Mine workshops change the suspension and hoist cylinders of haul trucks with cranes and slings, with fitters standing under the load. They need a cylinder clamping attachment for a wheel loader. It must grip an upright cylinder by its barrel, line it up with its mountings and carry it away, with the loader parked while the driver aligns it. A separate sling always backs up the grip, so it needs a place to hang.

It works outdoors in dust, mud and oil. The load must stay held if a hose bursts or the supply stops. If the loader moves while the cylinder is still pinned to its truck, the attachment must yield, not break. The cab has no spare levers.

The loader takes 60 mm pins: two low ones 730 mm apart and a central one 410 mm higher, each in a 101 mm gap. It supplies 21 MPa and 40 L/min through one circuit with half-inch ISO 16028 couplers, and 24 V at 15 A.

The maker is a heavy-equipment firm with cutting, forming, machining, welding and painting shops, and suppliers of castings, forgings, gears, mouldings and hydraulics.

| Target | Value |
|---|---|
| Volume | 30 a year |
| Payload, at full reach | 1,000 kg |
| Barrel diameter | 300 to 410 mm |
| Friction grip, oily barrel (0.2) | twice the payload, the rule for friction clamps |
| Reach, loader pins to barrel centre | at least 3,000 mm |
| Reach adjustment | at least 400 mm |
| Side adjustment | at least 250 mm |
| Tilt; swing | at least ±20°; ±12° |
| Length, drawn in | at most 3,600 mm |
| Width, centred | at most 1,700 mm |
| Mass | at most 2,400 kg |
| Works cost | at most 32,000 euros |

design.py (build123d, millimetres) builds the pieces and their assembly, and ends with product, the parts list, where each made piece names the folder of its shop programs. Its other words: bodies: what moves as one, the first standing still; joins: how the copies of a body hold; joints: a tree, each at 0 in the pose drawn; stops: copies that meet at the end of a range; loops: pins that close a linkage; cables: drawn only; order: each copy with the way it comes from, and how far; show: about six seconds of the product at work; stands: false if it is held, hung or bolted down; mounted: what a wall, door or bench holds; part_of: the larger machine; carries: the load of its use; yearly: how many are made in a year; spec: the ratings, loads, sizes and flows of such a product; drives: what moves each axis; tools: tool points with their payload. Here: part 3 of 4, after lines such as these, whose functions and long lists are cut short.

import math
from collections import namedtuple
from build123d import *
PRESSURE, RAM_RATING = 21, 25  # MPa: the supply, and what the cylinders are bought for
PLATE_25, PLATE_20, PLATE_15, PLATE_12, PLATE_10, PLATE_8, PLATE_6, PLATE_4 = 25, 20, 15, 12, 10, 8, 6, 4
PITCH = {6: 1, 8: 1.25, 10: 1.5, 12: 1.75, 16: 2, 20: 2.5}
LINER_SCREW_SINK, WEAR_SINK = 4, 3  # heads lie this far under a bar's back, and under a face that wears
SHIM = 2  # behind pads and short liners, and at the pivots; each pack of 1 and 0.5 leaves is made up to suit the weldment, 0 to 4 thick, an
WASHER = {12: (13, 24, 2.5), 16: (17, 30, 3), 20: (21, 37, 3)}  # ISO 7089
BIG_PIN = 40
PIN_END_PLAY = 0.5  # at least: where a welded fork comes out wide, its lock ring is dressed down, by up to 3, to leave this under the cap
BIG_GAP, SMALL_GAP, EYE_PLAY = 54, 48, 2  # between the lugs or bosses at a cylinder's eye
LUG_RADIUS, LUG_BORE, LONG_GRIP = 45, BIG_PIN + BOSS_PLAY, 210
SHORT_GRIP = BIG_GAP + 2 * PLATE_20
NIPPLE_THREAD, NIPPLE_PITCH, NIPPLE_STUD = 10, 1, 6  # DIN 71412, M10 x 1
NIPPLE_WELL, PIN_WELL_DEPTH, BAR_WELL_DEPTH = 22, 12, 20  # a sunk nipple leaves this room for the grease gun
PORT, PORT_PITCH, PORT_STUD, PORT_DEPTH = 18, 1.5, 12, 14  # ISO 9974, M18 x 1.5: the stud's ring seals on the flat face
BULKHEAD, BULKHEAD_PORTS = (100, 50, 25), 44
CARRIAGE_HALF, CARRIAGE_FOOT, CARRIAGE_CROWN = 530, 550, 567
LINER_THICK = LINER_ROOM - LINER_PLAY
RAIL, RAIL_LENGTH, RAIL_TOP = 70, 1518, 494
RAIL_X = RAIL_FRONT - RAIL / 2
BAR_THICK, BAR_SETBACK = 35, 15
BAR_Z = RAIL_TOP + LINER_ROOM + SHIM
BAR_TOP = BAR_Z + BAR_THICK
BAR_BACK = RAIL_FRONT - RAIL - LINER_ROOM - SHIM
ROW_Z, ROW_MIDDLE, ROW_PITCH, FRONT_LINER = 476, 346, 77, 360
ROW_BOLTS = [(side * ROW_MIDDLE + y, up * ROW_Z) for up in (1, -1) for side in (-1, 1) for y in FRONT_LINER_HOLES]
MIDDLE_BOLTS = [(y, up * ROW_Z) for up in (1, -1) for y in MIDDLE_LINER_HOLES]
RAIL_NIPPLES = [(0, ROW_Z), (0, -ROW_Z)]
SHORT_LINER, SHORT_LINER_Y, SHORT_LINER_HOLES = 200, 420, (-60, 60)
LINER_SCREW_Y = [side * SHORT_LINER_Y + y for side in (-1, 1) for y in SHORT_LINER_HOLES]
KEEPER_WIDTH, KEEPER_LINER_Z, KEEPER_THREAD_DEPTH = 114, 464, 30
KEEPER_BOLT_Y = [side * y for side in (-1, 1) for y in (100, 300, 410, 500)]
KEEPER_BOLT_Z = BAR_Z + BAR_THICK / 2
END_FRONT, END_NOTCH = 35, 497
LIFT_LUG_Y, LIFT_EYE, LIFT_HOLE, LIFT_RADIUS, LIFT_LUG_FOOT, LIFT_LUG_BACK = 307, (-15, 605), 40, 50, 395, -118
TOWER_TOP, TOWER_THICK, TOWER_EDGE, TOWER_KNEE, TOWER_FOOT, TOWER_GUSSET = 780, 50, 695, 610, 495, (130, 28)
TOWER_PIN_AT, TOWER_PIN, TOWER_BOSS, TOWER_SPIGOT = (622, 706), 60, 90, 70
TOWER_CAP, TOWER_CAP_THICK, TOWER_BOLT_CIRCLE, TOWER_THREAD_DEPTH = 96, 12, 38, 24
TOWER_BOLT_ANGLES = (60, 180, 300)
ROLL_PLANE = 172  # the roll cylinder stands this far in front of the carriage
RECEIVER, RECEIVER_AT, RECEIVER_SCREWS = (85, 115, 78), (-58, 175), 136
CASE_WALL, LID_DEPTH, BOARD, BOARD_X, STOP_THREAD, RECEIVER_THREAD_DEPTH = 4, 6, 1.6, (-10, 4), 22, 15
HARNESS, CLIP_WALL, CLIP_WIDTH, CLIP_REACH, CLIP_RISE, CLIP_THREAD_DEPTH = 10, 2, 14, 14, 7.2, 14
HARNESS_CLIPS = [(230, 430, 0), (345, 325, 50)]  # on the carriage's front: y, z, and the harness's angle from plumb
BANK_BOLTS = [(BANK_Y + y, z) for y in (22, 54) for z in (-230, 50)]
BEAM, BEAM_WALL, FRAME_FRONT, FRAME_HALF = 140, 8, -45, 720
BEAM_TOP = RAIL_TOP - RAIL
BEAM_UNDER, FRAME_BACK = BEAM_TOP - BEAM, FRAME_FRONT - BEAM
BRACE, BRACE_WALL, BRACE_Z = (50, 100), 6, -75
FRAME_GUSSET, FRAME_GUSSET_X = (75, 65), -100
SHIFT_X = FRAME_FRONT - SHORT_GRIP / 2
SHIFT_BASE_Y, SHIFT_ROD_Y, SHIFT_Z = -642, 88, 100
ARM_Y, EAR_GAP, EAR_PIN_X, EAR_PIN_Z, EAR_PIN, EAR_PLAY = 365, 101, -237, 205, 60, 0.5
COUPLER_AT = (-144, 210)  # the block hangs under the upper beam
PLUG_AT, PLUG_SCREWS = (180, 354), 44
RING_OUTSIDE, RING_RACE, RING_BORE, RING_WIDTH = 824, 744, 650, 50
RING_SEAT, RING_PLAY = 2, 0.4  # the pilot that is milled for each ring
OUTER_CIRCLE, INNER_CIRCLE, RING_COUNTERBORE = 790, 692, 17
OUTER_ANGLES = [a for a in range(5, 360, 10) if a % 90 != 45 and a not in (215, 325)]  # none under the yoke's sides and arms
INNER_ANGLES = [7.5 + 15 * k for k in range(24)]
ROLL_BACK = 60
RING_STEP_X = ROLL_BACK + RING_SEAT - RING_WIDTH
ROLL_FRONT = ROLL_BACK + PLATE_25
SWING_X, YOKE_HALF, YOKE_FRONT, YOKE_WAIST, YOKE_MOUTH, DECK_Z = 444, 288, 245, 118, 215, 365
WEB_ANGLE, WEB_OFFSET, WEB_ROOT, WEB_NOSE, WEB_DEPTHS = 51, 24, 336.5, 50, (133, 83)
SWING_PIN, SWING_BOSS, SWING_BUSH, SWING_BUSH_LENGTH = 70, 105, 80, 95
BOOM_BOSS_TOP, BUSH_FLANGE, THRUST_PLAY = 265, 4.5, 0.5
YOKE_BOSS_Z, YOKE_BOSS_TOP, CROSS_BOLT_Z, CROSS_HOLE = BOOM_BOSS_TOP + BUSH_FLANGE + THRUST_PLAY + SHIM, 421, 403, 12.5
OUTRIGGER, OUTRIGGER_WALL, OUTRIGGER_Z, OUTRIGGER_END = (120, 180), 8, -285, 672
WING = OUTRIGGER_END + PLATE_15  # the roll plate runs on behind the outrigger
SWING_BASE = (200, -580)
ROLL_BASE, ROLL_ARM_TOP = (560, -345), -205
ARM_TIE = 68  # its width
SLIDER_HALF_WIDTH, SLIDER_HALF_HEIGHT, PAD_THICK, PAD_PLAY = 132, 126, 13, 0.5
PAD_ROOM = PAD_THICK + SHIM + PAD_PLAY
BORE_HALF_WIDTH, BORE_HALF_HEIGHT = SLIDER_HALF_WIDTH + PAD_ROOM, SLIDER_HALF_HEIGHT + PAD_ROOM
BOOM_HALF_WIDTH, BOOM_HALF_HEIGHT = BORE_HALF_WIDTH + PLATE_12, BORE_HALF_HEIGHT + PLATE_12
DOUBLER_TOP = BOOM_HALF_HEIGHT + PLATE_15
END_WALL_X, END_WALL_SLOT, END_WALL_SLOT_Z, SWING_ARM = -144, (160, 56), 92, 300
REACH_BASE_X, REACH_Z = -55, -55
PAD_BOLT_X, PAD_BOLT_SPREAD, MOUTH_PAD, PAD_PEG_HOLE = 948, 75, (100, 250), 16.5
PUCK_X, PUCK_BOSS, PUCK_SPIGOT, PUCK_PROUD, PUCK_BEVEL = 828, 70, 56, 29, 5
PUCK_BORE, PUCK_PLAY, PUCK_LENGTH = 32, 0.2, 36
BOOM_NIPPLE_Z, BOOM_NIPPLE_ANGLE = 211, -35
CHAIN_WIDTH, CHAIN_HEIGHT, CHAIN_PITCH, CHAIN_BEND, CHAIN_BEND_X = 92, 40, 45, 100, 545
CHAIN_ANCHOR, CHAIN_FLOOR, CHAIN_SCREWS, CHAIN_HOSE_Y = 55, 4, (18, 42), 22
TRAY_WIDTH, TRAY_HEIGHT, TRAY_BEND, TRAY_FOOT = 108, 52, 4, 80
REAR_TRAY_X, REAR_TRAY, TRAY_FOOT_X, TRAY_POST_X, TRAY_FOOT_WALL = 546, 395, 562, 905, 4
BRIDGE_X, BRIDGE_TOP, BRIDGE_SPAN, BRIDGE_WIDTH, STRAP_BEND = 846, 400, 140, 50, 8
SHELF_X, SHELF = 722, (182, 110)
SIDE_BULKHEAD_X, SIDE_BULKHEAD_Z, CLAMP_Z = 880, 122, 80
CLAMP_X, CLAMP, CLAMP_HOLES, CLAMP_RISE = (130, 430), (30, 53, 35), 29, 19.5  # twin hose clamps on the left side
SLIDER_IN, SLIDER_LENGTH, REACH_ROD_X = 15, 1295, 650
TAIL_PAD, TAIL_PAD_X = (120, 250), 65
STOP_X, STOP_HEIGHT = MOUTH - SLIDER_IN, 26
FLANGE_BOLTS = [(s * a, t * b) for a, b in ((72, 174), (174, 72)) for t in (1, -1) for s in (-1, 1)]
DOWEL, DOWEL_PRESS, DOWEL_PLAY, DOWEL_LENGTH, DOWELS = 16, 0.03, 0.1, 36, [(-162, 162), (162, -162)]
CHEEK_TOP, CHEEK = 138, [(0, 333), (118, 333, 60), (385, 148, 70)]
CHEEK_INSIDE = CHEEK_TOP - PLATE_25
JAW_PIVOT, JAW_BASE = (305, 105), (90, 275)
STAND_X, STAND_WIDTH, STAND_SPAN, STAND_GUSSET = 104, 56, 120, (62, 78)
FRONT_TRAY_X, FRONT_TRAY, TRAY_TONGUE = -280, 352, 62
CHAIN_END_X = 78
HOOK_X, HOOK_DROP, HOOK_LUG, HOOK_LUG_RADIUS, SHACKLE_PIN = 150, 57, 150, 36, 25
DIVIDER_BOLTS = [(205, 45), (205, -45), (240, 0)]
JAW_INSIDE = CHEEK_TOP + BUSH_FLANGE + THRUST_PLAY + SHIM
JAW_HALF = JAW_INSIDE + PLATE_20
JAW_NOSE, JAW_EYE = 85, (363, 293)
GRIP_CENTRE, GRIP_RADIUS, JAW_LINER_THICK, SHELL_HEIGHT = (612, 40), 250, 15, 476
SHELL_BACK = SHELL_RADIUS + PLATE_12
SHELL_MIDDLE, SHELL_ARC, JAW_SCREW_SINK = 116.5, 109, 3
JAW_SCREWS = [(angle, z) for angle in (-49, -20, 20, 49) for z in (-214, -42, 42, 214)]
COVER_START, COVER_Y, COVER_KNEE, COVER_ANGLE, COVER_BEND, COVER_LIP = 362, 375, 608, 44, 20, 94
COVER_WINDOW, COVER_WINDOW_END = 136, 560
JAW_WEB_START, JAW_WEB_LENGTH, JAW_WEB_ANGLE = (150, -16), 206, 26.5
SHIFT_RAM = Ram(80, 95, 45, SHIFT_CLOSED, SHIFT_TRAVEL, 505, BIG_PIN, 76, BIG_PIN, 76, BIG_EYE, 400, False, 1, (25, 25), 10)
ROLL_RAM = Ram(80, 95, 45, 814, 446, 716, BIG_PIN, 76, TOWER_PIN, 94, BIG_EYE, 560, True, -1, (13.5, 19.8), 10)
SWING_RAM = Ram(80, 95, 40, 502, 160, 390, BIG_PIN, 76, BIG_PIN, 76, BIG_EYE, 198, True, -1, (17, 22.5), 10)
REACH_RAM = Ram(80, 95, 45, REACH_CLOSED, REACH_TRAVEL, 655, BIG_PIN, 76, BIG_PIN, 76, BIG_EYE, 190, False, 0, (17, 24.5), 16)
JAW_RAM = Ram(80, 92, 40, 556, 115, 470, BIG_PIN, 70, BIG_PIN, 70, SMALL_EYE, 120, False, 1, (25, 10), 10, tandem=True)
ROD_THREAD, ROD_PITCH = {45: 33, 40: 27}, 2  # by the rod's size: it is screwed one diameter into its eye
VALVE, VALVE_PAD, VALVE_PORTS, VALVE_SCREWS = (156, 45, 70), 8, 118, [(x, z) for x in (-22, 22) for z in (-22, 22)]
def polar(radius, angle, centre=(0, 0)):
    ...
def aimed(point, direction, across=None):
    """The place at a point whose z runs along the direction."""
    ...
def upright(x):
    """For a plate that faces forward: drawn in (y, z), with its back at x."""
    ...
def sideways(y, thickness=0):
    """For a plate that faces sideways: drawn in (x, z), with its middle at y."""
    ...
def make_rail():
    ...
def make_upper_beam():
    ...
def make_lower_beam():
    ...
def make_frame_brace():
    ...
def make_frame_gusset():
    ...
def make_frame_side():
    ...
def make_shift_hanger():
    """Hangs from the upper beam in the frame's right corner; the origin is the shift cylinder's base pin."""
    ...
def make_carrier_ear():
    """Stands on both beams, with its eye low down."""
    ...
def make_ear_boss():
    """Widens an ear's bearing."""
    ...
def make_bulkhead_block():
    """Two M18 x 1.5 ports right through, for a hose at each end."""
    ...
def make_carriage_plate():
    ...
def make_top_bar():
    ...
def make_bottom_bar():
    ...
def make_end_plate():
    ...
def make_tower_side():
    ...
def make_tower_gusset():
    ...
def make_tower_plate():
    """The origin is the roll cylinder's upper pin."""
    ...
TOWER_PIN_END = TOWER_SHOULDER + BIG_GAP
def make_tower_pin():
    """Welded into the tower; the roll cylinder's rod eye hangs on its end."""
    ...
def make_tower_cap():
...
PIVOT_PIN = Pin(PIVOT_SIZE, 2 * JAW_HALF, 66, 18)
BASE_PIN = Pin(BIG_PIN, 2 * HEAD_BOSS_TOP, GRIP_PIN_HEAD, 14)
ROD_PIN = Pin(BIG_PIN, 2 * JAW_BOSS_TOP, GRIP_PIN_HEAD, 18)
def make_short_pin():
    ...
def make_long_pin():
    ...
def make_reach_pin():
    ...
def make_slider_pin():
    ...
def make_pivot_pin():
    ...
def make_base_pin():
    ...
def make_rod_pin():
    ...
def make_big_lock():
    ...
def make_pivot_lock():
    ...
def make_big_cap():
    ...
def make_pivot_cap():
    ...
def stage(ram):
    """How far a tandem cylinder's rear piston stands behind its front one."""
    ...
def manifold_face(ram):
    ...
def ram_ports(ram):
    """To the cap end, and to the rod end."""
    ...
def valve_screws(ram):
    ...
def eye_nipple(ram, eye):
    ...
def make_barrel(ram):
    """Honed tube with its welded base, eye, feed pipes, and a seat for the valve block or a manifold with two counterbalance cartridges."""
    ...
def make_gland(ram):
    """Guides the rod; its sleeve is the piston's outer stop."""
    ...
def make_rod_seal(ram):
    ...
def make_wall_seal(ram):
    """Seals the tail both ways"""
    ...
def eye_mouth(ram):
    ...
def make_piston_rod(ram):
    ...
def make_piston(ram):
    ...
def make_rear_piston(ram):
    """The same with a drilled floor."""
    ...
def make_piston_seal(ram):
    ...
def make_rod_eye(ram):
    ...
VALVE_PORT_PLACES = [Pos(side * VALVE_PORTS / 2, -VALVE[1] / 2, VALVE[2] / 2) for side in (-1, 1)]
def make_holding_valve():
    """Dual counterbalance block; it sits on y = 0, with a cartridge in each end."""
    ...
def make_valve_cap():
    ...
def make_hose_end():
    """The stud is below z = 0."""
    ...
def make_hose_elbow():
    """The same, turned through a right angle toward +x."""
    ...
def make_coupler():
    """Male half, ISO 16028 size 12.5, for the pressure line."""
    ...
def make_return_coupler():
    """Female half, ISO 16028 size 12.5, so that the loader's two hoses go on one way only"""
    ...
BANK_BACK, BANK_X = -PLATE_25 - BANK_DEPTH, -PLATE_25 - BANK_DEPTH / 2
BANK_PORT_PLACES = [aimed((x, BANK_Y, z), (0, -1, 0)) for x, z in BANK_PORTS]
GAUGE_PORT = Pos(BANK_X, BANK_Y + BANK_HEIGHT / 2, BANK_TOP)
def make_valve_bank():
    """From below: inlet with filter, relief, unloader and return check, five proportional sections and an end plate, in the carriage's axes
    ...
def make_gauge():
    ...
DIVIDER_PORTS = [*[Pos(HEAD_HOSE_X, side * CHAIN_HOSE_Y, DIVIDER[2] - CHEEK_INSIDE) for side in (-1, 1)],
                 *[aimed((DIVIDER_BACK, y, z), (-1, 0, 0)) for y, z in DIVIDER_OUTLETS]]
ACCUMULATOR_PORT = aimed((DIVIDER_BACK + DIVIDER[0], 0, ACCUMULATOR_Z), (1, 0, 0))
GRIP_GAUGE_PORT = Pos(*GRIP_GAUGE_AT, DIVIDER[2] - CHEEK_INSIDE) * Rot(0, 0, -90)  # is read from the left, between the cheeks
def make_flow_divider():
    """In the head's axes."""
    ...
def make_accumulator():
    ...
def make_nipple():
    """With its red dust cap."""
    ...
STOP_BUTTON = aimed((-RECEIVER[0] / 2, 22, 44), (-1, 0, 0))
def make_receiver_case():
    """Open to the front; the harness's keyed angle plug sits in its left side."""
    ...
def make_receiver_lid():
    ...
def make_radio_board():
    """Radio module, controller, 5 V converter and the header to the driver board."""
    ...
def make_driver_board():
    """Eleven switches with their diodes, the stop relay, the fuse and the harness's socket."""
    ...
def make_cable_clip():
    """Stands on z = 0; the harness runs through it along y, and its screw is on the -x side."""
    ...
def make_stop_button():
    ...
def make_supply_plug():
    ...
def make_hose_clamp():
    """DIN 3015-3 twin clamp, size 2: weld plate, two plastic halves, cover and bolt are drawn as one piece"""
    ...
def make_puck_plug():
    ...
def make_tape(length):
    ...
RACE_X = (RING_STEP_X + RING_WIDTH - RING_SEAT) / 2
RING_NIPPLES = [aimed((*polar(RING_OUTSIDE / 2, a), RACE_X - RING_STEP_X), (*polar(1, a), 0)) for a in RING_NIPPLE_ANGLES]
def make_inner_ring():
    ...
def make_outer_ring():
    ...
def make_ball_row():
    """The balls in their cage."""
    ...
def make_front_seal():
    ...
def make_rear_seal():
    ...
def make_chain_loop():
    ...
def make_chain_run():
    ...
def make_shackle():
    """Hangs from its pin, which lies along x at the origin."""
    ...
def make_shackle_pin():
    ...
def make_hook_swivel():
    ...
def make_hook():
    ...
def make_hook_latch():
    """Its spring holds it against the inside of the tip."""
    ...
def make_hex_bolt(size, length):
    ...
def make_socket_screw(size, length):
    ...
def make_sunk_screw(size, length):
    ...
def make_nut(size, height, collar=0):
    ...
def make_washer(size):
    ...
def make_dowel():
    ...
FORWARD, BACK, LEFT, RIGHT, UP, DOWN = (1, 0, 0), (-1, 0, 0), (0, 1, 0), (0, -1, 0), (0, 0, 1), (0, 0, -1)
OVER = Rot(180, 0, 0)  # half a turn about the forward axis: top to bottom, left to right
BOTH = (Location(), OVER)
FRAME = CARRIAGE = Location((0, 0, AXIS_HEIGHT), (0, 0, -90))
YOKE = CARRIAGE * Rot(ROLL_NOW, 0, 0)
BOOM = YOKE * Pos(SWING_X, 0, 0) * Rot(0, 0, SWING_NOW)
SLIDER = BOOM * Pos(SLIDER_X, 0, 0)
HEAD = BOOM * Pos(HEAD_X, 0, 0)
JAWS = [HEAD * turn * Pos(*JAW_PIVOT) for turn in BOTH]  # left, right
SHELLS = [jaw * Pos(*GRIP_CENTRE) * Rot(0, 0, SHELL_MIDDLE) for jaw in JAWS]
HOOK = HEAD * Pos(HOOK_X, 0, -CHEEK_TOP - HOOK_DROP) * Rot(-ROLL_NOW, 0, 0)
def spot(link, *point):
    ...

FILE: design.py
def way(link, direction):
    return spot(link, *direction) - link.position


def ram_places(base, rod, pin_axis):
    """Where a cylinder's barrel and rod stand, between two pins."""
    return [aimed(point, pin_axis, rod - base) for point in (base, rod)]


SHIFT_BARREL, SHIFT_ROD = ram_places(spot(FRAME, SHIFT_X, SHIFT_BASE_Y, SHIFT_Z), spot(CARRIAGE, SHIFT_X, SHIFT_ROD_Y, SHIFT_Z), way(FRAME, FORWARD))
SHIFT_ROD *= Rot(-90, 0, 0)  # its pin stands upright
ROLL_BARREL, ROLL_ROD = ram_places(spot(YOKE, ROLL_PLANE, *ROLL_BASE), spot(CARRIAGE, ROLL_PLANE, *TOWER_PIN_AT), way(FRAME, BACK))
SWING_BARREL, SWING_ROD = ram_places(spot(YOKE, *SWING_BASE, 0), spot(BOOM, -SWING_ARM, 0, 0), way(YOKE, UP))
REACH_BARREL, REACH_ROD = ram_places(spot(BOOM, REACH_BASE_X, 0, REACH_Z), spot(SLIDER, REACH_ROD_X, 0, REACH_Z), way(BOOM, LEFT))
JAW_BARRELS, JAW_RODS = zip(*[ram_places(spot(HEAD * turn, *JAW_BASE, 0), spot(jaw, *JAW_EYE, 0), way(jaw, UP)) for turn, jaw in zip(BOTH, JAWS)])
JAW_TAILS = [rod * Pos(-stage(JAW_RAM), 0, 0) for rod in JAW_RODS]
SWING_VALVE = SWING_BARREL * Pos(SWING_RAM.valve, -manifold_face(SWING_RAM), 0)
ROLL_VALVE = ROLL_BARREL * Pos(ROLL_RAM.valve, -manifold_face(ROLL_RAM), 0) * Rot(0, 180, 0)
RAMS = {  # name, copy number: size, barrel's place and body, rod's place and body
    ("Shift", 1): (SHIFT_RAM, SHIFT_BARREL, "frame", SHIFT_ROD, "carriage"),
    ("Roll", 1): (ROLL_RAM, ROLL_BARREL, "roll barrel", ROLL_ROD, "roll rod"),
    ("Swing", 1): (SWING_RAM, SWING_BARREL, "swing barrel", SWING_ROD, "swing rod"),
    ("Telescope", 1): (REACH_RAM, REACH_BARREL, "outer boom", REACH_ROD, "inner boom"),
    ("Grip", 1): (JAW_RAM, JAW_BARRELS[0], "left barrel", JAW_RODS[0], "left rod"),
    ("Grip", 2): (JAW_RAM, JAW_BARRELS[1], "right barrel", JAW_RODS[1], "right rod"),
}


def pinned(eye, toward, pin):
    """The place of a pin through the eye, with its head on the given side and its flats along the load."""
    return aimed(eye.position + toward * (pin.grip / 2), toward, way(eye, FORWARD))


HEAD_UP = way(HEAD, UP)
PINS = {  # copy: size, place, body, and what its lock ring is welded to
    "Short pin-1": (SHORT_PIN, pinned(SHIFT_BARREL, way(FRAME, FORWARD), SHORT_PIN), "frame", "Shift hanger-2"),
    "Short pin-2": (SHORT_PIN, pinned(SHIFT_ROD, way(FRAME, UP), SHORT_PIN), "carriage", "Shift lug-2"),
    "Short pin-3": (SHORT_PIN, pinned(ROLL_BARREL, way(YOKE, FORWARD), SHORT_PIN), "yoke", "Roll arm-1"),
    "Short pin-4": (SHORT_PIN, pinned(SWING_ROD, way(BOOM, UP), SHORT_PIN), "outer boom", "Swing lug-2"),
    "Reach pin-1": (SHORT_PIN, pinned(REACH_BARREL, way(BOOM, LEFT), SHORT_PIN), "outer boom", "Reach lug-2"),
    "Long pin-1": (LONG_PIN, pinned(SWING_BARREL, way(YOKE, UP), LONG_PIN), "yoke", "Clevis boss-2"),
    "Slider pin-1": (LONG_PIN, pinned(REACH_ROD, way(BOOM, RIGHT), LONG_PIN), "inner boom", "Clevis boss-3"),
    "Pivot pin-1": (PIVOT_PIN, pinned(JAWS[0], HEAD_UP, PIVOT_PIN), "left jaw", "Jaw plate-2"),
    "Pivot pin-2": (PIVOT_PIN, pinned(JAWS[1], HEAD_UP, PIVOT_PIN), "right jaw", "Jaw plate-3"),
    "Base pin-1": (BASE_PIN, pinned(JAW_BARRELS[0], HEAD_UP, BASE_PIN), "inner boom", "Head boss-4"),
    "Base pin-2": (BASE_PIN, pinned(JAW_BARRELS[1], HEAD_UP, BASE_PIN), "inner boom", "Head boss-3"),
    "Rod pin-1": (ROD_PIN, pinned(JAW_RODS[0], HEAD_UP, ROD_PIN), "left jaw", "Jaw boss-2"),
    "Rod pin-2": (ROD_PIN, pinned(JAW_RODS[1], HEAD_UP, ROD_PIN), "right jaw", "Jaw boss-3"),
}
DRILLED_PINS = ("Reach pin-1", "Slider pin-1")


def pin_places(kind):
    return [place for name, (_, place, *_) in PINS.items() if name.startswith(kind)]


def lock_place(name):
    pin, place, *_ = PINS[name]
    return place * Pos(0, 0, -pin.grip) * OVER


def cap_place(name):
    return lock_place(name) * Pos(0, 0, PLATE_8 + PIN_END_PLAY)


# ================================================================ where the small pieces stand
SIDES = (1, -1)  # left, right
# Each ear's middle plane and the side of its boss: the left arm's pair, the right arm's, and the tilt link's, which stands on its head.
EARS = [(FRAME * turn * Pos(EAR_PIN_X, y + side * (EAR_GAP + PLATE_25) / 2, -EAR_PIN_Z), side)
        for turn, y in ((Location(), ARM_Y), (Location(), -ARM_Y), (OVER, 0)) for side in SIDES]
CLIPS = [CARRIAGE * upright(0) * Pos(y, z) * Rot(0, 0, angle) for y, z, angle in HARNESS_CLIPS]
KEEPERS = [CARRIAGE * turn * aimed((BAR_BACK, 0, BAR_TOP), BACK, RIGHT) for turn in BOTH]
LINER_SEATS = [*[CARRIAGE * turn * Pos(RAIL_X, side * SHORT_LINER_Y, BAR_Z) * Rot(0, 0, 90) for turn in BOTH for side in SIDES],
               *[place * Pos(side * SHORT_LINER_Y, KEEPER_LINER_Z - BAR_TOP) for place in KEEPERS for side in SIDES]]
TOWER = CARRIAGE * upright(END_FRONT) * Pos(*TOWER_PIN_AT)
RECEIVER_PLACE = CARRIAGE * Pos(*RECEIVER_AT, BAR_TOP)
RADIO_BOARD, DRIVER_BOARD = (RECEIVER_PLACE * upright(x) * Pos(0, RECEIVER[2] / 2) for x in BOARD_X)
PLUG_PLACE = FRAME * aimed((FRAME_BACK, *PLUG_AT), BACK, RIGHT)
WEBS = [(YOKE * turn * Pos(SWING_X, 0, DECK_Z) * Rot(0, 0, 180 + side * WEB_ANGLE), side) for turn in BOTH for side in SIDES]
# The inner boom's faces: top, bottom, left and right.
FACES = [(Rot(angle, 0, 0), half) for angle, half in ((0, SLIDER_HALF_HEIGHT), (180, SLIDER_HALF_HEIGHT), (-90, SLIDER_HALF_WIDTH), (90, SLIDER_HALF_WIDTH))]
COLLAR_FACE = PAD_ROOM + PLATE_12 + PLATE_15  # beyond the inner boom's face
PAD_BOLT_STANDS = 14  # its head is this far off the collar, over the lock nut
PUCKS = [BOOM * aimed((PUCK_X, side * (SLIDER_HALF_WIDTH + PAD_PLAY), 0), (0, side, 0)) for side in SIDES]
BULKHEADS = [FRAME * aimed((*COUPLER_AT, BEAM_UNDER - BULKHEAD[0] / 2), BACK, UP),
             BOOM * upright(SIDE_BULKHEAD_X) * Pos(BOOM_HALF_WIDTH + PLATE_15 + BULKHEAD[0] / 2, SIDE_BULKHEAD_Z),
             BOOM * upright(SHELF_X + SHELF[0] - BULKHEAD[2]) * Pos(0, BRIDGE_TOP + PLATE_6 + BULKHEAD[1] / 2)]
COUPLER_PORTS, SIDE_PORTS, BRIDGE_PORTS = [[block * Pos(side * BULKHEAD_PORTS / 2, 0, 0) for side in (-1, 1)] for block in BULKHEADS]
THROUGH = Pos(0, 0, BULKHEAD[2])
HOSE_ENDS = {  # body, ports
    "bank": ("carriage", [CARRIAGE * place for place in BANK_PORT_PLACES]),
    "swing": ("swing barrel", [SWING_VALVE * port for port in VALVE_PORT_PLACES]),
    "side": ("outer boom", [port * OVER for port in SIDE_PORTS]),
    "bridge": ("outer boom", [port * OVER for port in BRIDGE_PORTS]),
    "divider": ("inner boom", [HEAD * port for port in DIVIDER_PORTS]),
}
ELBOWS = {
    "couplers": ("frame", [port * OVER * Rot(0, 0, 90) for port in COUPLER_PORTS]),
    "shift": ("frame", [SHIFT_BARREL * port for port in ram_ports(SHIFT_RAM)]),
    "roll": ("roll barrel", [ROLL_VALVE * port * Rot(0, 0, -55) for port in VALVE_PORT_PLACES]),
    "telescope": ("outer boom", [REACH_BARREL * port for port in ram_ports(REACH_RAM)]),
    "side": ("outer boom", [port * THROUGH * Rot(0, 0, angle) for port, angle in zip(SIDE_PORTS, (52, 30))]),
    "bridge": ("outer boom", [port * THROUGH * Rot(0, 0, angle) for port, angle in zip(BRIDGE_PORTS, (38, 14))]),
    "left": ("left barrel", [JAW_BARRELS[0] * port for port in ram_ports(JAW_RAM)]),
    "right": ("right barrel", [JAW_BARRELS[1] * port for port in ram_ports(JAW_RAM)]),
}
NIPPLES = {
    "carriage": ("carriage", [CARRIAGE * aimed((0, y, z), FORWARD) for y, z in RAIL_NIPPLES]),
    "bars": ("carriage", [CARRIAGE * turn * Pos(RAIL_X, side * SHORT_LINER_Y, BAR_TOP - BAR_WELL_DEPTH) for turn in BOTH for side in SIDES]),
    **{("keeper", k): ("carriage", [place * Pos(*at) for at in KEEPER_NIPPLES]) for k, place in enumerate(KEEPERS, 1)},
    "pads": ("outer boom", [BOOM * turn * Pos(x, y, BOOM_HALF_HEIGHT) for turn in BOTH for x, y in PAD_NIPPLES]),
    **{name: (body, [place * Pos(0, 0, pin.height - PIN_WELL_DEPTH)]) for name, (pin, place, body, _) in PINS.items() if name in DRILLED_PINS},
    "ring": ("yoke", [YOKE * upright(RING_STEP_X) * place for place in RING_NIPPLES]),
    "boom": ("outer boom", [BOOM * turn * Pos(0, 0, BOOM_HALF_HEIGHT) * BOOM_NIPPLE for turn in BOTH]),
    "pivots": ("inner boom", [HEAD * Pos(JAW_PIVOT[0], side * JAW_PIVOT[1], -CHEEK_TOP) * Rot(0, 0, 90 - 90 * side) * PIVOT_NIPPLE for side in SIDES]),
    **{(key, "barrel"): (body, [place * eye_nipple(ram, ram.eye)]) for key, (ram, place, body, _, _) in RAMS.items() if ram.nipple},
    **{(key, "rod"): (body, [place * eye_nipple(ram, ram.rod_eye)]) for key, (ram, _, _, place, body) in RAMS.items() if ram.nipple},
}
CHAIN_SCREW_PLACES = [*[BOOM * Pos(SHELF_X + x, 0, BRIDGE_TOP + PLATE_6 + CHAIN_FLOOR) for x in CHAIN_SCREWS],
                      *[HEAD * Pos(CHAIN_END_X + x, 0, TRAY_LEVEL + PLATE_4 + CHAIN_FLOOR) for x in CHAIN_SCREWS]]
BOOM_TAPE, TOP_TAPE, WEB_TAPE, OUTRIGGER_TAPE, FRAME_TAPE = 715, 340, 262, 360, 615


def every(table):
    return [place for _, places in table.values() for place in places]


if __name__ == "__main__":
    rail, frame_side, hanger, ear, block = make_rail(), make_frame_side(), make_shift_hanger(), make_carrier_ear(), make_bulkhead_block()
    brace, frame_gusset, ear_boss, gauge, pad_insert = make_frame_brace(), make_frame_gusset(), make_ear_boss(), make_gauge(), make_pad_insert()
    lifting_lug, shift_lug, keeper, front_liner, short_liner = make_lifting_lug(), make_shift_lug(), make_keeper(), make_front_liner(), make_short_liner()
    yoke_side, yoke_back, deck, web, yoke_boss = make_yoke_side(), make_yoke_back(), make_yoke_deck(), make_yoke_web(), make_yoke_boss()
    swing_pin, clevis_boss, roll_arm, yoke_floor, arm_tie = make_swing_pin(), make_clevis_boss(), make_roll_arm(), make_yoke_floor(), make_arm_tie()
    chord, boom_side, doubler, collar, swing_lug, reach_lug = make_boom_chord(), make_boom_side(), make_boom_doubler(), make_collar(), make_swing_lug(), make_reach_lug()
    boom_boss, swing_bush, front_gusset, rear_gusset, side_gusset = make_boom_boss(), make_swing_bush(), make_front_gusset(), make_rear_gusset(), make_side_gusset()
    puck_boss, puck, puck_plug, mouth_pad, clamp = make_puck_boss(), make_puck(), make_puck_plug(), make_mouth_pad(), make_hose_clamp()
    slider_chord, slider_side, rod_lug, tail_pad = make_slider_chord(), make_slider_side(), make_rod_lug(), make_tail_pad()
    pivot_tube, jaw_bush, head_boss, stand_gusset = make_pivot_tube(), make_jaw_bush(), make_head_boss(), make_stand_gusset()
    jaw_plate, rib, jaw_web, cover, shell, liner, jaw_boss = make_jaw_plate(), make_jaw_rib(), make_jaw_web(), make_jaw_cover(), make_jaw_shell(), make_jaw_liner(), make_jaw_boss()
    short_pin, pivot_pin, base_pin, rod_pin = make_short_pin(), make_pivot_pin(), make_base_pin(), make_rod_pin()
    big_cap, big_lock, pivot_cap, pivot_lock = make_big_cap(), make_big_lock(), make_pivot_cap(), make_pivot_lock()
    middle_liner, swing_shim, jaw_shim = make_middle_liner(), make_swing_shim(), make_jaw_shim()
    clip, head_rib, liner_shim, mouth_shim, tail_shim = make_cable_clip(), make_head_rib(), make_liner_shim(), make_mouth_shim(), make_tail_shim()
    valve, valve_cap, hose_end, elbow = make_holding_valve(), make_valve_cap(), make_hose_end(), make_hose_elbow()
    nipple, dowel = make_nipple(), make_dowel()
    grip = [make(JAW_RAM) for make in (make_barrel, make_gland, make_rod_seal, make_piston_rod, make_piston, make_piston_seal, make_rod_eye, make_wall_seal, make_rear_piston)]
    boom_tape, web_tape, outrigger_tape, frame_tape = (make_tape(length) for length in (BOOM_TAPE, WEB_TAPE, OUTRIGGER_TAPE, FRAME_TAPE))
    hex_12x25, hex_12x130, hex_16x50, hex_20x70 = (make_hex_bolt(*size) for size in ((12, 25), (12, 130), (16, 50), (20, 70)))
    cap_6x12, cap_6x16, cap_8x45, cap_10x45, cap_10x120, cap_12x30, cap_12x40, cap_16x55, cap_16x60 = (
        make_socket_screw(*size) for size in ((6, 12), (6, 16), (8, 45), (10, 45), (10, 120), (12, 30), (12, 40), (16, 55), (16, 60)))
    sunk_10x25, sunk_12x35, sunk_12x45 = (make_sunk_screw(*size) for size in ((10, 25), (12, 35), (12, 45)))
    nut_12, nut_16, nut_20 = make_nut(12, 10.8, 3.6), make_nut(16, 8), make_nut(20, 18, 6)
    washer_12, washer_16, washer_20 = (make_washer(size) for size in (12, 16, 20))
    assembly = Compound(children=[
        *[FRAME * turn * aimed((RAIL_X, -RAIL_LENGTH / 2, RAIL_TOP - RAIL / 2), LEFT, FORWARD) * rail for turn in BOTH],  # Rail
        FRAME * aimed((FRAME_FRONT - BEAM / 2, FRAME_HALF, BEAM_TOP - BEAM / 2), RIGHT, FORWARD) * make_upper_beam(),  # Upper beam-1
        FRAME * aimed((FRAME_FRONT - BEAM / 2, FRAME_HALF, BEAM / 2 - BEAM_TOP), RIGHT, FORWARD) * make_lower_beam(),  # Lower beam-1
        *[FRAME * aimed((FRAME_BACK + BRACE[0] / 2, side * FRAME_HALF, BRACE_Z), (0, -side, 0), FORWARD) * brace for side in SIDES],  # Frame brace
        *[FRAME * Pos(FRAME_GUSSET_X, side * FRAME_HALF, -BEAM_UNDER) * Rot(0, 0, -90 * side) * sideways(0, PLATE_12) * frame_gusset for side in SIDES],  # Frame gusset
        *[FRAME * sideways(side * (FRAME_HALF + PLATE_20 / 2), PLATE_20) * frame_side for side in SIDES],  # Frame side
        *[FRAME * upright(FRAME_FRONT - depth) * Pos(SHIFT_BASE_Y, SHIFT_Z) * hanger for depth in (PLATE_20, SHORT_GRIP)],  # Shift hanger
        *[place * sideways(0, PLATE_25) * ear for place, _ in EARS],  # Carrier ear
        *[place * sideways(side * (PLATE_25 + PLATE_20) / 2, PLATE_20) * ear_boss for place, side in EARS],  # Ear boss
        *[place * block for place in BULKHEADS],  # Bulkhead block
        COUPLER_PORTS[0] * THROUGH * make_coupler(),  # Coupler-1
        COUPLER_PORTS[1] * THROUGH * make_return_coupler(),  # Return coupler-1
        PLUG_PLACE * make_supply_plug(),  # Supply plug-1
        *[FRAME * aimed((FRAME_FRONT - 32, side * (FRAME_HALF + PLATE_20), -85), (0, side, 0), UP) * frame_tape for side in SIDES],  # Frame tape
        CARRIAGE * upright(-PLATE_25) * make_carriage_plate(),  # Carriage plate-1
        CARRIAGE * Pos(BAR_BACK, 0, BAR_Z) * make_top_bar(),  # Top bar-1
        CARRIAGE * OVER * Pos(BAR_BACK, 0, BAR_Z) * make_bottom_bar(),  # Bottom bar-1
        CARRIAGE * sideways(-CARRIAGE_HALF - PLATE_20 / 2, PLATE_20) * make_end_plate(),  # End plate-1
        CARRIAGE * sideways(CARRIAGE_HALF + PLATE_20 / 2, PLATE_20) * make_tower_side(),  # Tower side-1
        CARRIAGE * upright(-BAR_SETBACK - PLATE_20) * Pos(CARRIAGE_HALF, BAR_TOP) * make_tower_gusset(),  # Tower gusset-1
        TOWER * Pos(0, 0, -TOWER_THICK) * make_tower_plate(),  # Tower plate-1
        TOWER * make_tower_pin(),  # Tower pin-1
        TOWER * Pos(0, 0, TOWER_PIN_END) * make_tower_cap(),  # Tower cap-1
        *[TOWER * Pos(*polar(TOWER_BOLT_CIRCLE / 2, a), TOWER_PIN_END + TOWER_CAP_THICK) * cap_12x30 for a in TOWER_BOLT_ANGLES],  # Tower screw
        *[CARRIAGE * sideways(side * LIFT_LUG_Y, PLATE_20) * Pos(*LIFT_EYE) * lifting_lug for side in SIDES],  # Lifting lug
        *[CARRIAGE * Pos(SHIFT_X, SHIFT_ROD_Y, SHIFT_Z + z) * shift_lug for z in (BIG_GAP / 2, -SHORT_GRIP / 2)],  # Shift lug
        *[CARRIAGE * aimed((-PLATE_25, side * ROW_MIDDLE, up * ROW_Z), BACK, LEFT) * front_liner for up in SIDES for side in SIDES],  # Front liner
        *[CARRIAGE * aimed((-PLATE_25, y, z), BACK, LEFT) * middle_liner for y, z in RAIL_NIPPLES],  # Middle liner
        *[CARRIAGE * aimed((WEAR_SINK - PLATE_25 - LINER_THICK, y, z), BACK) * sunk_10x25 for y, z in MIDDLE_BOLTS],  # Liner screw
        *[CARRIAGE * upright(0) * Pos(y, z) * washer_12 for y, z in ROW_BOLTS],  # Row washer

        *[CARRIAGE * upright(WASHER[12][2]) * Pos(y, z) * cap_12x40 for y, z in ROW_BOLTS],  # Row screw
        *[seat * Pos(0, 0, -SHIM) * liner_shim for seat in LINER_SEATS],  # Liner shim
        *[seat * Pos(0, 0, -SHIM - LINER_THICK) * short_liner for seat in LINER_SEATS],  # Short liner
        *[CARRIAGE * turn * Pos(RAIL_X, y, BAR_TOP - LINER_SCREW_SINK) * sunk_12x45 for turn in BOTH for y in LINER_SCREW_Y],  # Bar screw
        *[place * keeper for place in KEEPERS],  # Keeper
        *[place * Pos(y, KEEPER_LINER_Z - BAR_TOP, PLATE_25 - LINER_SCREW_SINK) * sunk_12x35 for place in KEEPERS for y in LINER_SCREW_Y],  # Keeper screw
        *[place * Pos(y, KEEPER_BOLT_Z - BAR_TOP, PLATE_25) * hex_16x50 for place in KEEPERS for y in KEEPER_BOLT_Y],  # Keeper bolt
        CARRIAGE * make_valve_bank(),  # Valve bank-1
        *[CARRIAGE * aimed((BANK_BACK, y, z), BACK) * cap_10x120 for y, z in BANK_BOLTS],  # Bank screw
        *[place * gauge for place in (CARRIAGE * GAUGE_PORT, HEAD * GRIP_GAUGE_PORT)],  # Pressure gauge
        RECEIVER_PLACE * make_receiver_case(),  # Receiver case-1
        RECEIVER_PLACE * make_receiver_lid(),  # Receiver lid-1
        RADIO_BOARD * make_radio_board(),  # Radio board-1
        DRIVER_BOARD * make_driver_board(),  # Driver board-1
        *[place * clip for place in CLIPS],  # Cable clip
        RECEIVER_PLACE * STOP_BUTTON * make_stop_button(),  # Stop button-1
        *[PLUG_PLACE * Pos(side * PLUG_SCREWS / 2, 0, 4) * cap_6x12 for side in SIDES],  # Short screw
        *[place * cap_6x12 for place in CHAIN_SCREW_PLACES[:2]],  # Short screw
        *[place * Pos(-CLIP_REACH, 0, CLIP_WALL) * cap_6x12 for place in CLIPS],  # Short screw
        *[RECEIVER_PLACE * Pos(0, side * RECEIVER_SCREWS / 2, 4) * cap_6x16 for side in SIDES],  # Small screw
        *[place * cap_6x16 for place in CHAIN_SCREW_PLACES[2:]],  # Small screw
        CARRIAGE * upright(-RING_SEAT) * make_inner_ring(),  # Inner ring-1
        *[CARRIAGE * upright(RING_WIDTH - RING_SEAT - RING_COUNTERBORE) * Pos(*polar(INNER_CIRCLE / 2, a)) * cap_16x55 for a in INNER_ANGLES],  # Inner ring screw
        YOKE * upright(RING_STEP_X) * make_outer_ring(),  # Outer ring-1
        YOKE * upright(RACE_X) * make_ball_row(),  # Ball row-1
        CARRIAGE * upright(RING_WIDTH - RING_SEAT) * make_front_seal(),  # Front seal-1
        YOKE * upright(RING_STEP_X) * OVER * make_rear_seal(),  # Rear seal-1
        *[YOKE * upright(ROLL_FRONT) * Pos(*polar(OUTER_CIRCLE / 2, a)) * washer_16 for a in OUTER_ANGLES],  # Ring washer
        *[YOKE * upright(ROLL_FRONT + WASHER[16][2]) * Pos(*polar(OUTER_CIRCLE / 2, a)) * cap_16x60 for a in OUTER_ANGLES],  # Outer ring bolt
        YOKE * upright(ROLL_BACK) * make_roll_plate(),  # Roll plate-1
        *[YOKE * Pos(ROLL_FRONT, 0, 0) * sideways(side * (YOKE_HALF - PLATE_20 / 2), PLATE_20) * yoke_side for side in SIDES],  # Yoke side
        *[YOKE * turn * upright(YOKE_FRONT - PLATE_20) * Pos(0, DECK_Z) * yoke_back for turn in BOTH],  # Yoke back
        *[YOKE * turn * Pos(SWING_X, 0, DECK_Z) * deck for turn in BOTH],  # Yoke deck
        *[place * sideways(side * WEB_OFFSET, PLATE_15) * web for place, side in WEBS],  # Yoke web
        *[place * aimed(((WEB_ROOT + WEB_NOSE) / 2, side * (WEB_OFFSET + PLATE_15 / 2), -46), (0, side, 0), FORWARD) * web_tape for place, side in WEBS],  # Web tape
        *[YOKE * turn * Pos(SWING_X, 0, YOKE_BOSS_Z) * yoke_boss for turn in BOTH],  # Yoke boss
        *[YOKE * turn * Pos(SWING_X, 0, DECK_Z - WEB_DEPTHS[1]) * yoke_floor for turn in BOTH],  # Yoke floor
        *[YOKE * turn * Pos(SWING_X, 0, YOKE_BOSS_TOP) * swing_pin for turn in BOTH],  # Swing pin
        *[YOKE * turn * Pos(SWING_X, 0, YOKE_BOSS_Z - SHIM) * swing_shim for turn in BOTH],  # Swing shim
        *[YOKE * turn * aimed((SWING_X, -SWING_BOSS / 2, CROSS_BOLT_Z), RIGHT) * hex_12x130 for turn in BOTH],  # Cross bolt
        *[YOKE * turn * aimed((SWING_X, SWING_BOSS / 2, CROSS_BOLT_Z), LEFT) * nut_12 for turn in BOTH],  # Cross nut
        YOKE * aimed((ROLL_FRONT + OUTRIGGER[0] / 2, -YOKE_HALF, OUTRIGGER_Z), RIGHT, FORWARD) * make_outrigger(),  # Outrigger-1
        YOKE * Pos(*SWING_BASE, LONG_GRIP / 2 - PLATE_15) * make_outrigger_end(),  # Outrigger end-1
        YOKE * Pos(*SWING_BASE, -LONG_GRIP / 2) * make_clevis_plate(),  # Clevis plate-1
        YOKE * Pos(*SWING_BASE) * upright(-PLATE_20 / 2) * make_clevis_rib(),  # Clevis rib-1
        *[YOKE * Pos(*SWING_BASE) * turn * Pos(0, 0, BIG_GAP / 2) * clevis_boss for turn in BOTH],  # Clevis boss
        *[YOKE * upright(ROLL_PLANE + x) * Pos(*ROLL_BASE) * roll_arm for x in (-SHORT_GRIP / 2, BIG_GAP / 2)],  # Roll arm
        *[YOKE * Pos(0, YOKE_HALF - PLATE_20 - ARM_TIE, z - DECK_Z) * arm_tie for z in (WEB_DEPTHS[0] - PLATE_20, 0)],  # Arm tie
        YOKE * aimed((ROLL_FRONT + OUTRIGGER[0], -(YOKE_HALF + OUTRIGGER_END) / 2, OUTRIGGER_Z - 42), FORWARD, LEFT) * outrigger_tape,  # Outrigger tape-1
        YOKE * aimed((SWING_BASE[0] - 30, -WING, -200), RIGHT, UP) * outrigger_tape,  # Outrigger tape-2
        *[BOOM * turn * Pos(0, 0, BORE_HALF_HEIGHT) * chord for turn in BOTH],  # Boom chord
        *[BOOM * sideways(side * (BORE_HALF_WIDTH + PLATE_12 / 2), PLATE_12) * boom_side for side in SIDES],  # Boom side
        *[BOOM * turn * Pos(0, 0, BOOM_HALF_HEIGHT) * doubler for turn in BOTH],  # Boom doubler
        *[BOOM * sideways(side * (BOOM_HALF_WIDTH + PLATE_15 / 2), PLATE_15) * collar for side in SIDES],  # Collar
        BOOM * upright(END_WALL_X) * make_end_wall(),  # End wall-1
        *[BOOM * turn * Pos(-SWING_ARM, 0, BIG_GAP / 2) * swing_lug for turn in BOTH],  # Swing lug
        *[BOOM * sideways(side * (BIG_GAP + PLATE_20) / 2, PLATE_20) * Pos(REACH_BASE_X, REACH_Z) * reach_lug for side in SIDES],  # Reach lug
        *[BOOM * turn * Pos(0, 0, BOOM_HALF_HEIGHT) * boom_boss for turn in BOTH],  # Boom boss
        *[BOOM * turn * Pos(0, 0, BOOM_BOSS_TOP) * Rot(0, 0, BOOM_NIPPLE_ANGLE) * swing_bush for turn in BOTH],  # Swing bush
        *[BOOM * turn * Pos(SWING_BOSS / 2, 0, BOOM_HALF_HEIGHT) * sideways(0, PLATE_12) * front_gusset for turn in BOTH],  # Front gusset
        *[BOOM * turn * Rot(0, 0, 180) * Pos(SWING_BOSS / 2, 0, BOOM_HALF_HEIGHT) * sideways(0, PLATE_12) * rear_gusset for turn in BOTH],  # Rear gusset
        *[BOOM * turn * Rot(0, 0, 90 * side) * Pos(SWING_BOSS / 2, 0, BOOM_HALF_HEIGHT) * sideways(0, PLATE_12) * side_gusset for turn in BOTH for side in SIDES],  # Side gusset
        *[place * Pos(0, 0, PAD_THICK + SHIM + PLATE_12) * puck_boss for place in PUCKS],  # Puck boss
        *[place * puck for place in PUCKS],  # Puck
        *[place * Pos(0, 0, PUCK_LENGTH) * puck_plug for place in PUCKS],  # Puck plug
        *[BOOM * face * Pos(PAD_BOLT_X, 0, half + PAD_PLAY) * mouth_pad for face, half in FACES],  # Mouth pad
        *[BOOM * face * Pos(x, y, half + PAD_ROOM - SHIM - PLATE_8) * pad_insert for face, half in FACES for x, y in PAD_BOLTS],  # Pad insert
        *[BOOM * face * Pos(PAD_BOLT_X, 0, half + PAD_ROOM - SHIM) * mouth_shim for face, half in FACES],  # Mouth shim
        *[BOOM * face * Pos(x, y, half + COLLAR_FACE) * nut_16 for face, half in FACES for x, y in PAD_BOLTS],  # Pad nut
        *[BOOM * face * Pos(x, y, half + COLLAR_FACE + PAD_BOLT_STANDS) * hex_16x50 for face, half in FACES for x, y in PAD_BOLTS],  # Pad bolt
        *[BOOM * aimed((428, side * BOOM_HALF_WIDTH, -108), (0, side, 0), FORWARD) * boom_tape for side in SIDES],  # Boom tape
        BOOM * Pos(340, -40, BOOM_HALF_HEIGHT) * make_tape(TOP_TAPE),  # Top tape-1
        *[BOOM * aimed((x, BOOM_HALF_WIDTH, CLAMP_Z), LEFT, FORWARD) * clamp for x in CLAMP_X],  # Hose clamp
        BOOM * Pos(REAR_TRAY_X, 0, TRAY_LEVEL) * make_rear_tray(),  # Rear tray-1
        BOOM * aimed((TRAY_FOOT_X, CHAIN_WIDTH / 2, TRAY_LEVEL - TRAY_FOOT / 2), RIGHT, FORWARD) * make_tray_foot(),  # Tray foot-1
        BOOM * upright(TRAY_POST_X) * Pos(0, DOUBLER_TOP) * make_tray_post(),  # Tray post-1
        BOOM * Pos(BRIDGE_X, 0, BRIDGE_TOP) * OVER * make_bridge(),  # Bridge-1
        BOOM * Pos(SHELF_X, 0, BRIDGE_TOP) * make_bridge_shelf(),  # Bridge shelf-1
        BOOM * make_chain_loop(),  # Chain loop-1
        BOOM * make_chain_run(),  # Chain run-1
        *[SLIDER * turn * Pos(0, 0, SLIDER_INSIDE) * slider_chord for turn in BOTH],  # Slider chord
        *[SLIDER * sideways(side * (SLIDER_HALF_WIDTH - PLATE_12 / 2), PLATE_12) * slider_side for side in SIDES],  # Slider side
        *[SLIDER * sideways(side * (BIG_GAP + PLATE_20) / 2, PLATE_20) * Pos(REACH_ROD_X, REACH_Z) * rod_lug for side in SIDES],  # Rod lug
        *[SLIDER * aimed((REACH_ROD_X, side * BIG_GAP / 2, REACH_Z), (0, side, 0)) * clevis_boss for side in SIDES],  # Clevis boss
        SLIDER * upright(SLIDER_LENGTH) * make_boom_flange(),  # Boom flange-1
        SLIDER * Pos(STOP_X, 0, SLIDER_HALF_HEIGHT) * sideways(0, PLATE_20) * make_stop_bar(),  # Stop bar-1
        *[SLIDER * face * Pos(TAIL_PAD_X, 0, half) * tail_shim for face, half in FACES],  # Tail shim
        *[SLIDER * face * Pos(TAIL_PAD_X, 0, half + SHIM) * tail_pad for face, half in FACES],  # Tail pad
        *[SLIDER * face * Pos(x, y, half + SHIM + PAD_THICK - WEAR_SINK) * sunk_10x25 for face, half in FACES for x, y, _ in TAIL_HOLES],  # Tail screw
        *[SLIDER * upright(SLIDER_LENGTH) * Pos(y, z) * dowel for y, z in DOWELS],  # Dowel
        HEAD * upright(-PLATE_20) * make_head_plate(),  # Head plate-1
        *[HEAD * aimed((-2 * PLATE_20, y, z), BACK) * hex_20x70 for y, z in FLANGE_BOLTS],  # Flange bolt
        *[HEAD * upright(0) * Pos(y, z) * washer_20 for y, z in FLANGE_BOLTS],  # Flange washer
        *[HEAD * upright(WASHER[20][2]) * Pos(y, z) * nut_20 for y, z in FLANGE_BOLTS],  # Flange nut
        HEAD * Pos(0, 0, CHEEK_INSIDE) * make_upper_cheek(),  # Upper cheek-1
        HEAD * Pos(0, 0, -CHEEK_TOP) * make_lower_cheek(),  # Lower cheek-1
        *[HEAD * Pos(JAW_PIVOT[0], side * JAW_PIVOT[1], -CHEEK_TOP) * Rot(0, 0, 90 - 90 * side) * pivot_tube for side in SIDES],  # Pivot tube
        *[HEAD * turn * Pos(JAW_PIVOT[0], side * JAW_PIVOT[1], CHEEK_TOP) * jaw_bush for turn in BOTH for side in SIDES],  # Jaw bush
        *[HEAD * turn * Pos(JAW_BASE[0], side * JAW_BASE[1], SMALL_GAP / 2) * head_boss for turn in BOTH for side in SIDES],  # Head boss
        *[HEAD * turn * sideways(side * JAW_BASE[1], PLATE_25) * head_rib for turn in BOTH for side in SIDES],  # Head rib
        HEAD * aimed((HOOK_X - PLATE_25 / 2, 0, -CHEEK_TOP - HOOK_DROP), FORWARD, UP) * make_hook_lug(),  # Hook lug-1
        HEAD * Pos(STAND_X, 0, TRAY_LEVEL) * OVER * make_tray_stand(),  # Tray stand-1
        *[HEAD * Pos(STAND_X + STAND_WIDTH / 2, 0, CHEEK_TOP) * sideways(side * (STAND_SPAN - PLATE_6) / 2, PLATE_6) * stand_gusset for side in SIDES],  # Stand gusset
        HEAD * Pos(FRONT_TRAY_X, 0, TRAY_LEVEL) * make_front_tray(),  # Front tray-1
        HEAD * make_flow_divider(),  # Flow divider-1
        *[HEAD * aimed((x, y, -CHEEK_TOP), DOWN) * cap_10x45 for x, y in DIVIDER_BOLTS],  # Divider screw
        HEAD * ACCUMULATOR_PORT * make_accumulator(),  # Accumulator-1
        HOOK * make_shackle(),  # Shackle-1
        HOOK * make_shackle_pin(),  # Shackle pin-1
        HOOK * make_hook_swivel(),  # Hook swivel-1
        HOOK * make_hook(),  # Hook-1
        HOOK * make_hook_latch(),  # Hook latch-1
        *[jaw * Pos(0, 0, z) * jaw_plate for jaw in JAWS for z in (JAW_INSIDE, -JAW_HALF)],  # Jaw plate
        *[jaw * Pos(0, 0, z) * jaw_shim for jaw in JAWS for z in (JAW_INSIDE - SHIM, -JAW_INSIDE)],  # Jaw shim
        *[jaw * Pos(0, 0, z) * rib for jaw in JAWS for z in (COVER_WINDOW / 2, -COVER_WINDOW / 2 - PLATE_12)],  # Jaw rib
        *[jaw * Pos(*JAW_WEB_START) * Rot(0, 0, JAW_WEB_ANGLE) * sideways(PLATE_12 / 2, PLATE_12) * jaw_web for jaw in JAWS],  # Jaw web
        *[jaw * aimed((COVER_START, COVER_Y, 0), LEFT, FORWARD) * cover for jaw in JAWS],  # Jaw cover
        *[jaw * Pos(*JAW_EYE) * turn * Pos(0, 0, SMALL_GAP / 2) * jaw_boss for jaw in JAWS for turn in BOTH],  # Jaw boss
        *[place * shell for place in SHELLS],  # Jaw shell
        *[place * liner for place in SHELLS],  # Jaw liner
        *[place * shell_place(GRIP_RADIUS + JAW_SCREW_SINK, a, z) * sunk_12x45 for place in SHELLS for a, z in JAW_SCREWS],  # Jaw screw
        *[place * shell_place(SHELL_BACK, a, z) * OVER * washer_12 for place in SHELLS for a, z in JAW_SCREWS],  # Jaw washer
        *[place * shell_place(SHELL_BACK + WASHER[12][2], a, z) * OVER * nut_12 for place in SHELLS for a, z in JAW_SCREWS],  # Jaw nut
        *[place * short_pin for place in pin_places("Short")],  # Short pin
        *[place * make_reach_pin() for place in pin_places("Reach")],  # Reach pin
        *[place * make_long_pin() for place in pin_places("Long")],  # Long pin
        *[place * make_slider_pin() for place in pin_places("Slider")],  # Slider pin
        *[place * pivot_pin for place in pin_places("Pivot")],  # Pivot pin
        *[place * base_pin for place in pin_places("Base")],  # Base pin
        *[place * rod_pin for place in pin_places("Rod")],  # Rod pin
        *[lock_place(name) * big_lock for name in PINS if "Pivot" not in name],  # Big lock
        *[lock_place(name) * pivot_lock for name in PINS if "Pivot" in name],  # Pivot lock
        *[cap_place(name) * big_cap for name in PINS if "Pivot" not in name],  # Big cap
        *[cap_place(name) * pivot_cap for name in PINS if "Pivot" in name],  # Pivot cap
        *[cap_place(name) * Pos(0, 0, PLATE_6) * hex_12x25 for name in PINS],  # Cap bolt
        SHIFT_BARREL * make_barrel(SHIFT_RAM),  # Shift barrel-1
        SHIFT_BARREL * make_gland(SHIFT_RAM),  # Shift gland-1
        SHIFT_BARREL * make_rod_seal(SHIFT_RAM),  # Shift rod seal-1
        SHIFT_ROD * make_piston_rod(SHIFT_RAM),  # Shift rod-1
        SHIFT_ROD * make_piston(SHIFT_RAM),  # Shift piston-1
        SHIFT_ROD * make_piston_seal(SHIFT_RAM),  # Shift piston seal-1
        SHIFT_ROD * make_rod_eye(SHIFT_RAM),  # Shift eye-1
        ROLL_BARREL * make_barrel(ROLL_RAM),  # Roll barrel-1
        ROLL_BARREL * make_gland(ROLL_RAM),  # Roll gland-1
        ROLL_BARREL * make_rod_seal(ROLL_RAM),  # Roll rod seal-1
        ROLL_ROD * make_piston_rod(ROLL_RAM),  # Roll rod-1
        ROLL_ROD * make_piston(ROLL_RAM),  # Roll piston-1
        ROLL_ROD * make_piston_seal(ROLL_RAM),  # Roll piston seal-1
        ROLL_ROD * make_rod_eye(ROLL_RAM),  # Roll eye-1
        SWING_BARREL * make_barrel(SWING_RAM),  # Swing barrel-1
        SWING_BARREL * make_gland(SWING_RAM),  # Swing gland-1
        SWING_BARREL * make_rod_seal(SWING_RAM),  # Swing rod seal-1
        SWING_ROD * make_piston_rod(SWING_RAM),  # Swing rod-1
        SWING_ROD * make_piston(SWING_RAM),  # Swing piston-1
        SWING_ROD * make_piston_seal(SWING_RAM),  # Swing piston seal-1
        SWING_ROD * make_rod_eye(SWING_RAM),  # Swing eye-1
        REACH_BARREL * make_barrel(REACH_RAM),  # Telescope barrel-1
        REACH_BARREL * make_gland(REACH_RAM),  # Telescope gland-1
        REACH_BARREL * make_rod_seal(REACH_RAM),  # Telescope rod seal-1
        REACH_ROD * make_piston_rod(REACH_RAM),  # Telescope rod-1
        REACH_ROD * make_piston(REACH_RAM),  # Telescope piston-1
        REACH_ROD * make_piston_seal(REACH_RAM),  # Telescope piston seal-1
        REACH_ROD * make_rod_eye(REACH_RAM),  # Telescope eye-1
        *[place * grip[0] for place in JAW_BARRELS],  # Grip barrel
        *[place * grip[1] for place in JAW_BARRELS],  # Grip gland
        *[place * grip[2] for place in JAW_BARRELS],  # Grip rod seal
        *[place * grip[3] for place in JAW_RODS],  # Grip rod
        *[place * grip[4] for place in JAW_RODS],  # Grip piston
        *[place * grip[5] for place in JAW_RODS],  # Grip piston seal
        *[place * grip[6] for place in JAW_RODS],  # Grip eye
        *[place * grip[7] for place in JAW_BARRELS],  # Grip wall seal
        *[place * grip[8] for place in JAW_TAILS],  # Grip rear piston
        *[place * grip[5] for place in JAW_TAILS],  # Grip rear seal
        *[place * valve for place in (ROLL_VALVE, SWING_VALVE)],  # Holding valve
        *[place * aimed((-VALVE[0] / 2 - 20, -VALVE[1] / 2, 0), BACK) * valve_cap for place in (ROLL_VALVE, SWING_VALVE)],  # Valve cap
        *[place * aimed((x, 9 - VALVE[1], z), RIGHT) * cap_8x45 for place in (ROLL_VALVE, SWING_VALVE) for x, z in VALVE_SCREWS],  # Valve screw
        *[place * hose_end for place in every(HOSE_ENDS)],  # Hose end
        *[place * elbow for place in every(ELBOWS)],  # Hose elbow

        *[place * nipple for place in every(NIPPLES)],  # Grease nipple
    ])


# ================================================================ the product
def copies(name, first=1, last=None):
    """copies("Pin", 3) are the first three; copies("Pin", 2, 4) the second to the fourth."""
    return [f"{name}-{k}" for k in (range(first, last + 1) if last else range(1, first + 1))]


def fitted(table, name, *keys):
    """The names of the copies that a table of fittings puts at the keys."""
    owners = [key for key, (_, places) in table.items() for _ in places]
    return [f"{name}-{k + 1}" for k, key in enumerate(owners) if key in keys]


def pin_part(name, kind):
    """A pin's own copy of the cap or the lock."""
    size = PINS[name][0].size
    alike = [other for other, (pin, *_) in PINS.items() if pin.size == size]
    return f"{'Big' if size == BIG_PIN else 'Pivot'} {kind}-{alike.index(name) + 1}"


def pin_set(name):
    """A pin, its cap and the cap's bolt."""
    return [name, pin_part(name, "cap"), f"Cap bolt-{list(PINS).index(name) + 1}"]


def barrel_parts(name, k=1):
    rear = ["wall seal"] if RAMS[name, k][0].tandem else []
    return [f"{name} {part}-{k}" for part in ("barrel", "gland", "rod seal", *rear)]


def rod_parts(name, k=1):
    rear = ["rear piston", "rear seal"] if RAMS[name, k][0].tandem else []
    return [f"{name} {part}-{k}" for part in ("rod", "piston", "piston seal", "eye", *rear)]


# ---------------------------------------------------------------- pieces
STEEL, MILD, PIN_STEEL, BRONZE, NYLON = "structural steel S355", "mild steel S235", "alloy steel 42CrMo4", "phosphor bronze", "PA6"  # 42CrMo4 is bought quenched and tempered
ELASTOMER = "rubber NBR"
BLACK, ZINC, RAM_GREY, YELLOW, RED = "#141416 paint", "zinc steel", "#4a505c paint", "#f5b800 plastic", "#c8283c paint"
PAINTED = ["Upper beam", "Lower beam", "Frame brace", "Frame gusset", "Frame side", "Shift hanger", "Carrier ear", "Ear boss", "Bulkhead block", "Carriage plate", "Top bar",
           "Bottom bar", "End plate", "Tower side", "Tower gusset", "Tower plate", "Tower pin", "Tower cap", "Lifting lug", "Shift lug", "Keeper", "Roll plate", "Yoke side",
           "Yoke back", "Yoke deck", "Yoke web", "Yoke floor", "Yoke boss", "Arm tie", "Outrigger", "Outrigger end", "Clevis plate", "Clevis rib", "Clevis boss", "Roll arm",
           "Boom chord", "Boom side", "Boom doubler", "Collar", "End wall", "Swing lug", "Reach lug", "Boom boss", "Front gusset", "Rear gusset", "Side gusset", "Puck boss",
           "Slider chord", "Slider side", "Rod lug", "Boom flange", "Stop bar", "Head plate", "Upper cheek", "Lower cheek", "Pivot tube", "Head boss", "Head rib", "Hook lug",
           "Jaw plate", "Jaw rib", "Jaw web", "Jaw boss", "Jaw shell", "Big lock", "Pivot lock"]
PAINTED_MILD = ["Rear tray", "Tray foot", "Tray post", "Bridge", "Bridge shelf", "Tray stand", "Stand gusset", "Front tray", "Jaw cover"]


def made(names, material, finish):
    return {name: {"folder": name.lower().replace(" ", "_"), "material": material, "finish": finish} for name in names}


def bought(name, finish, material, grams, *threads):
    return {"bought": name, "finish": finish, "material": material, "grams": round(grams), **({"threads": list(threads)} if threads else {})}


def thread(male, size, pitch, place, depth):
    return {"male": male, "d": size, "pitch": pitch, "from": place.position, "to": spot(place, 0, 0, -depth)}


def port(place):
    return thread(False, PORT, PORT_PITCH, place, PORT_DEPTH)


STUD = thread(True, PORT, PORT_PITCH, Location(), PORT_STUD)


def reliefs(ram):
    return f"{ram.relief[0]}/{ram.relief[1]} MPa"


def ram_pieces(name, ram, kilos, paint):
    """kilos: barrel, gland, rod, piston and eye."""
    unit = f"hydraulic cylinder {ram.bore}/{ram.rod} x {ram.stroke}, {RAM_RATING} MPa, bushed eyes"
    unit = f"tandem {unit} (hardened)" if ram.tandem else unit
    unit += "" if ram.bolted else f", counterbalance valves relieving at {reliefs(ram)}"
    barrel, gland, rod, piston, eye = (1000 * k for k in kilos)
    seats = [thread(False, 8, PITCH[8], place, 11) for place in valve_screws(ram)] if ram.bolted else [port(place) for place in ram_ports(ram)]
    greased = [thread(False, NIPPLE_THREAD, NIPPLE_PITCH, eye_nipple(ram, size), 9) for size in (ram.eye, ram.rod_eye) if ram.nipple]
    stud, socket = (thread(male, ROD_THREAD[ram.rod], ROD_PITCH, eye_mouth(ram), ROD_THREAD[ram.rod] + spare) for male, spare in ((True, 0), (False, ROD_PITCH)))
    rear = {f"{name} wall seal": bought(unit, "blue plastic", "TPU", 5),
            f"{name} rear piston": bought(unit, "cast iron", "ductile iron", piston),
            f"{name} rear seal": bought(unit, "blue plastic", "TPU", 25)} if ram.tandem else {}
    return {f"{name} barrel": bought(unit, paint, STEEL, barrel, *seats, *greased[:1]),
            f"{name} gland": bought(unit, paint, "ductile iron", gland),
            f"{name} rod seal": bought(unit, "blue plastic", "TPU", 10),
            f"{name} rod": bought(unit, "chrome", "hardened shaft steel", rod, stud),
            f"{name} piston": bought(unit, "cast iron", "ductile iron", piston),
            f"{name} piston seal": bought(unit, "blue plastic", "TPU", 25),
            f"{name} eye": bought(unit, paint, "steel C45", eye, socket, *greased[1:]), **rear}
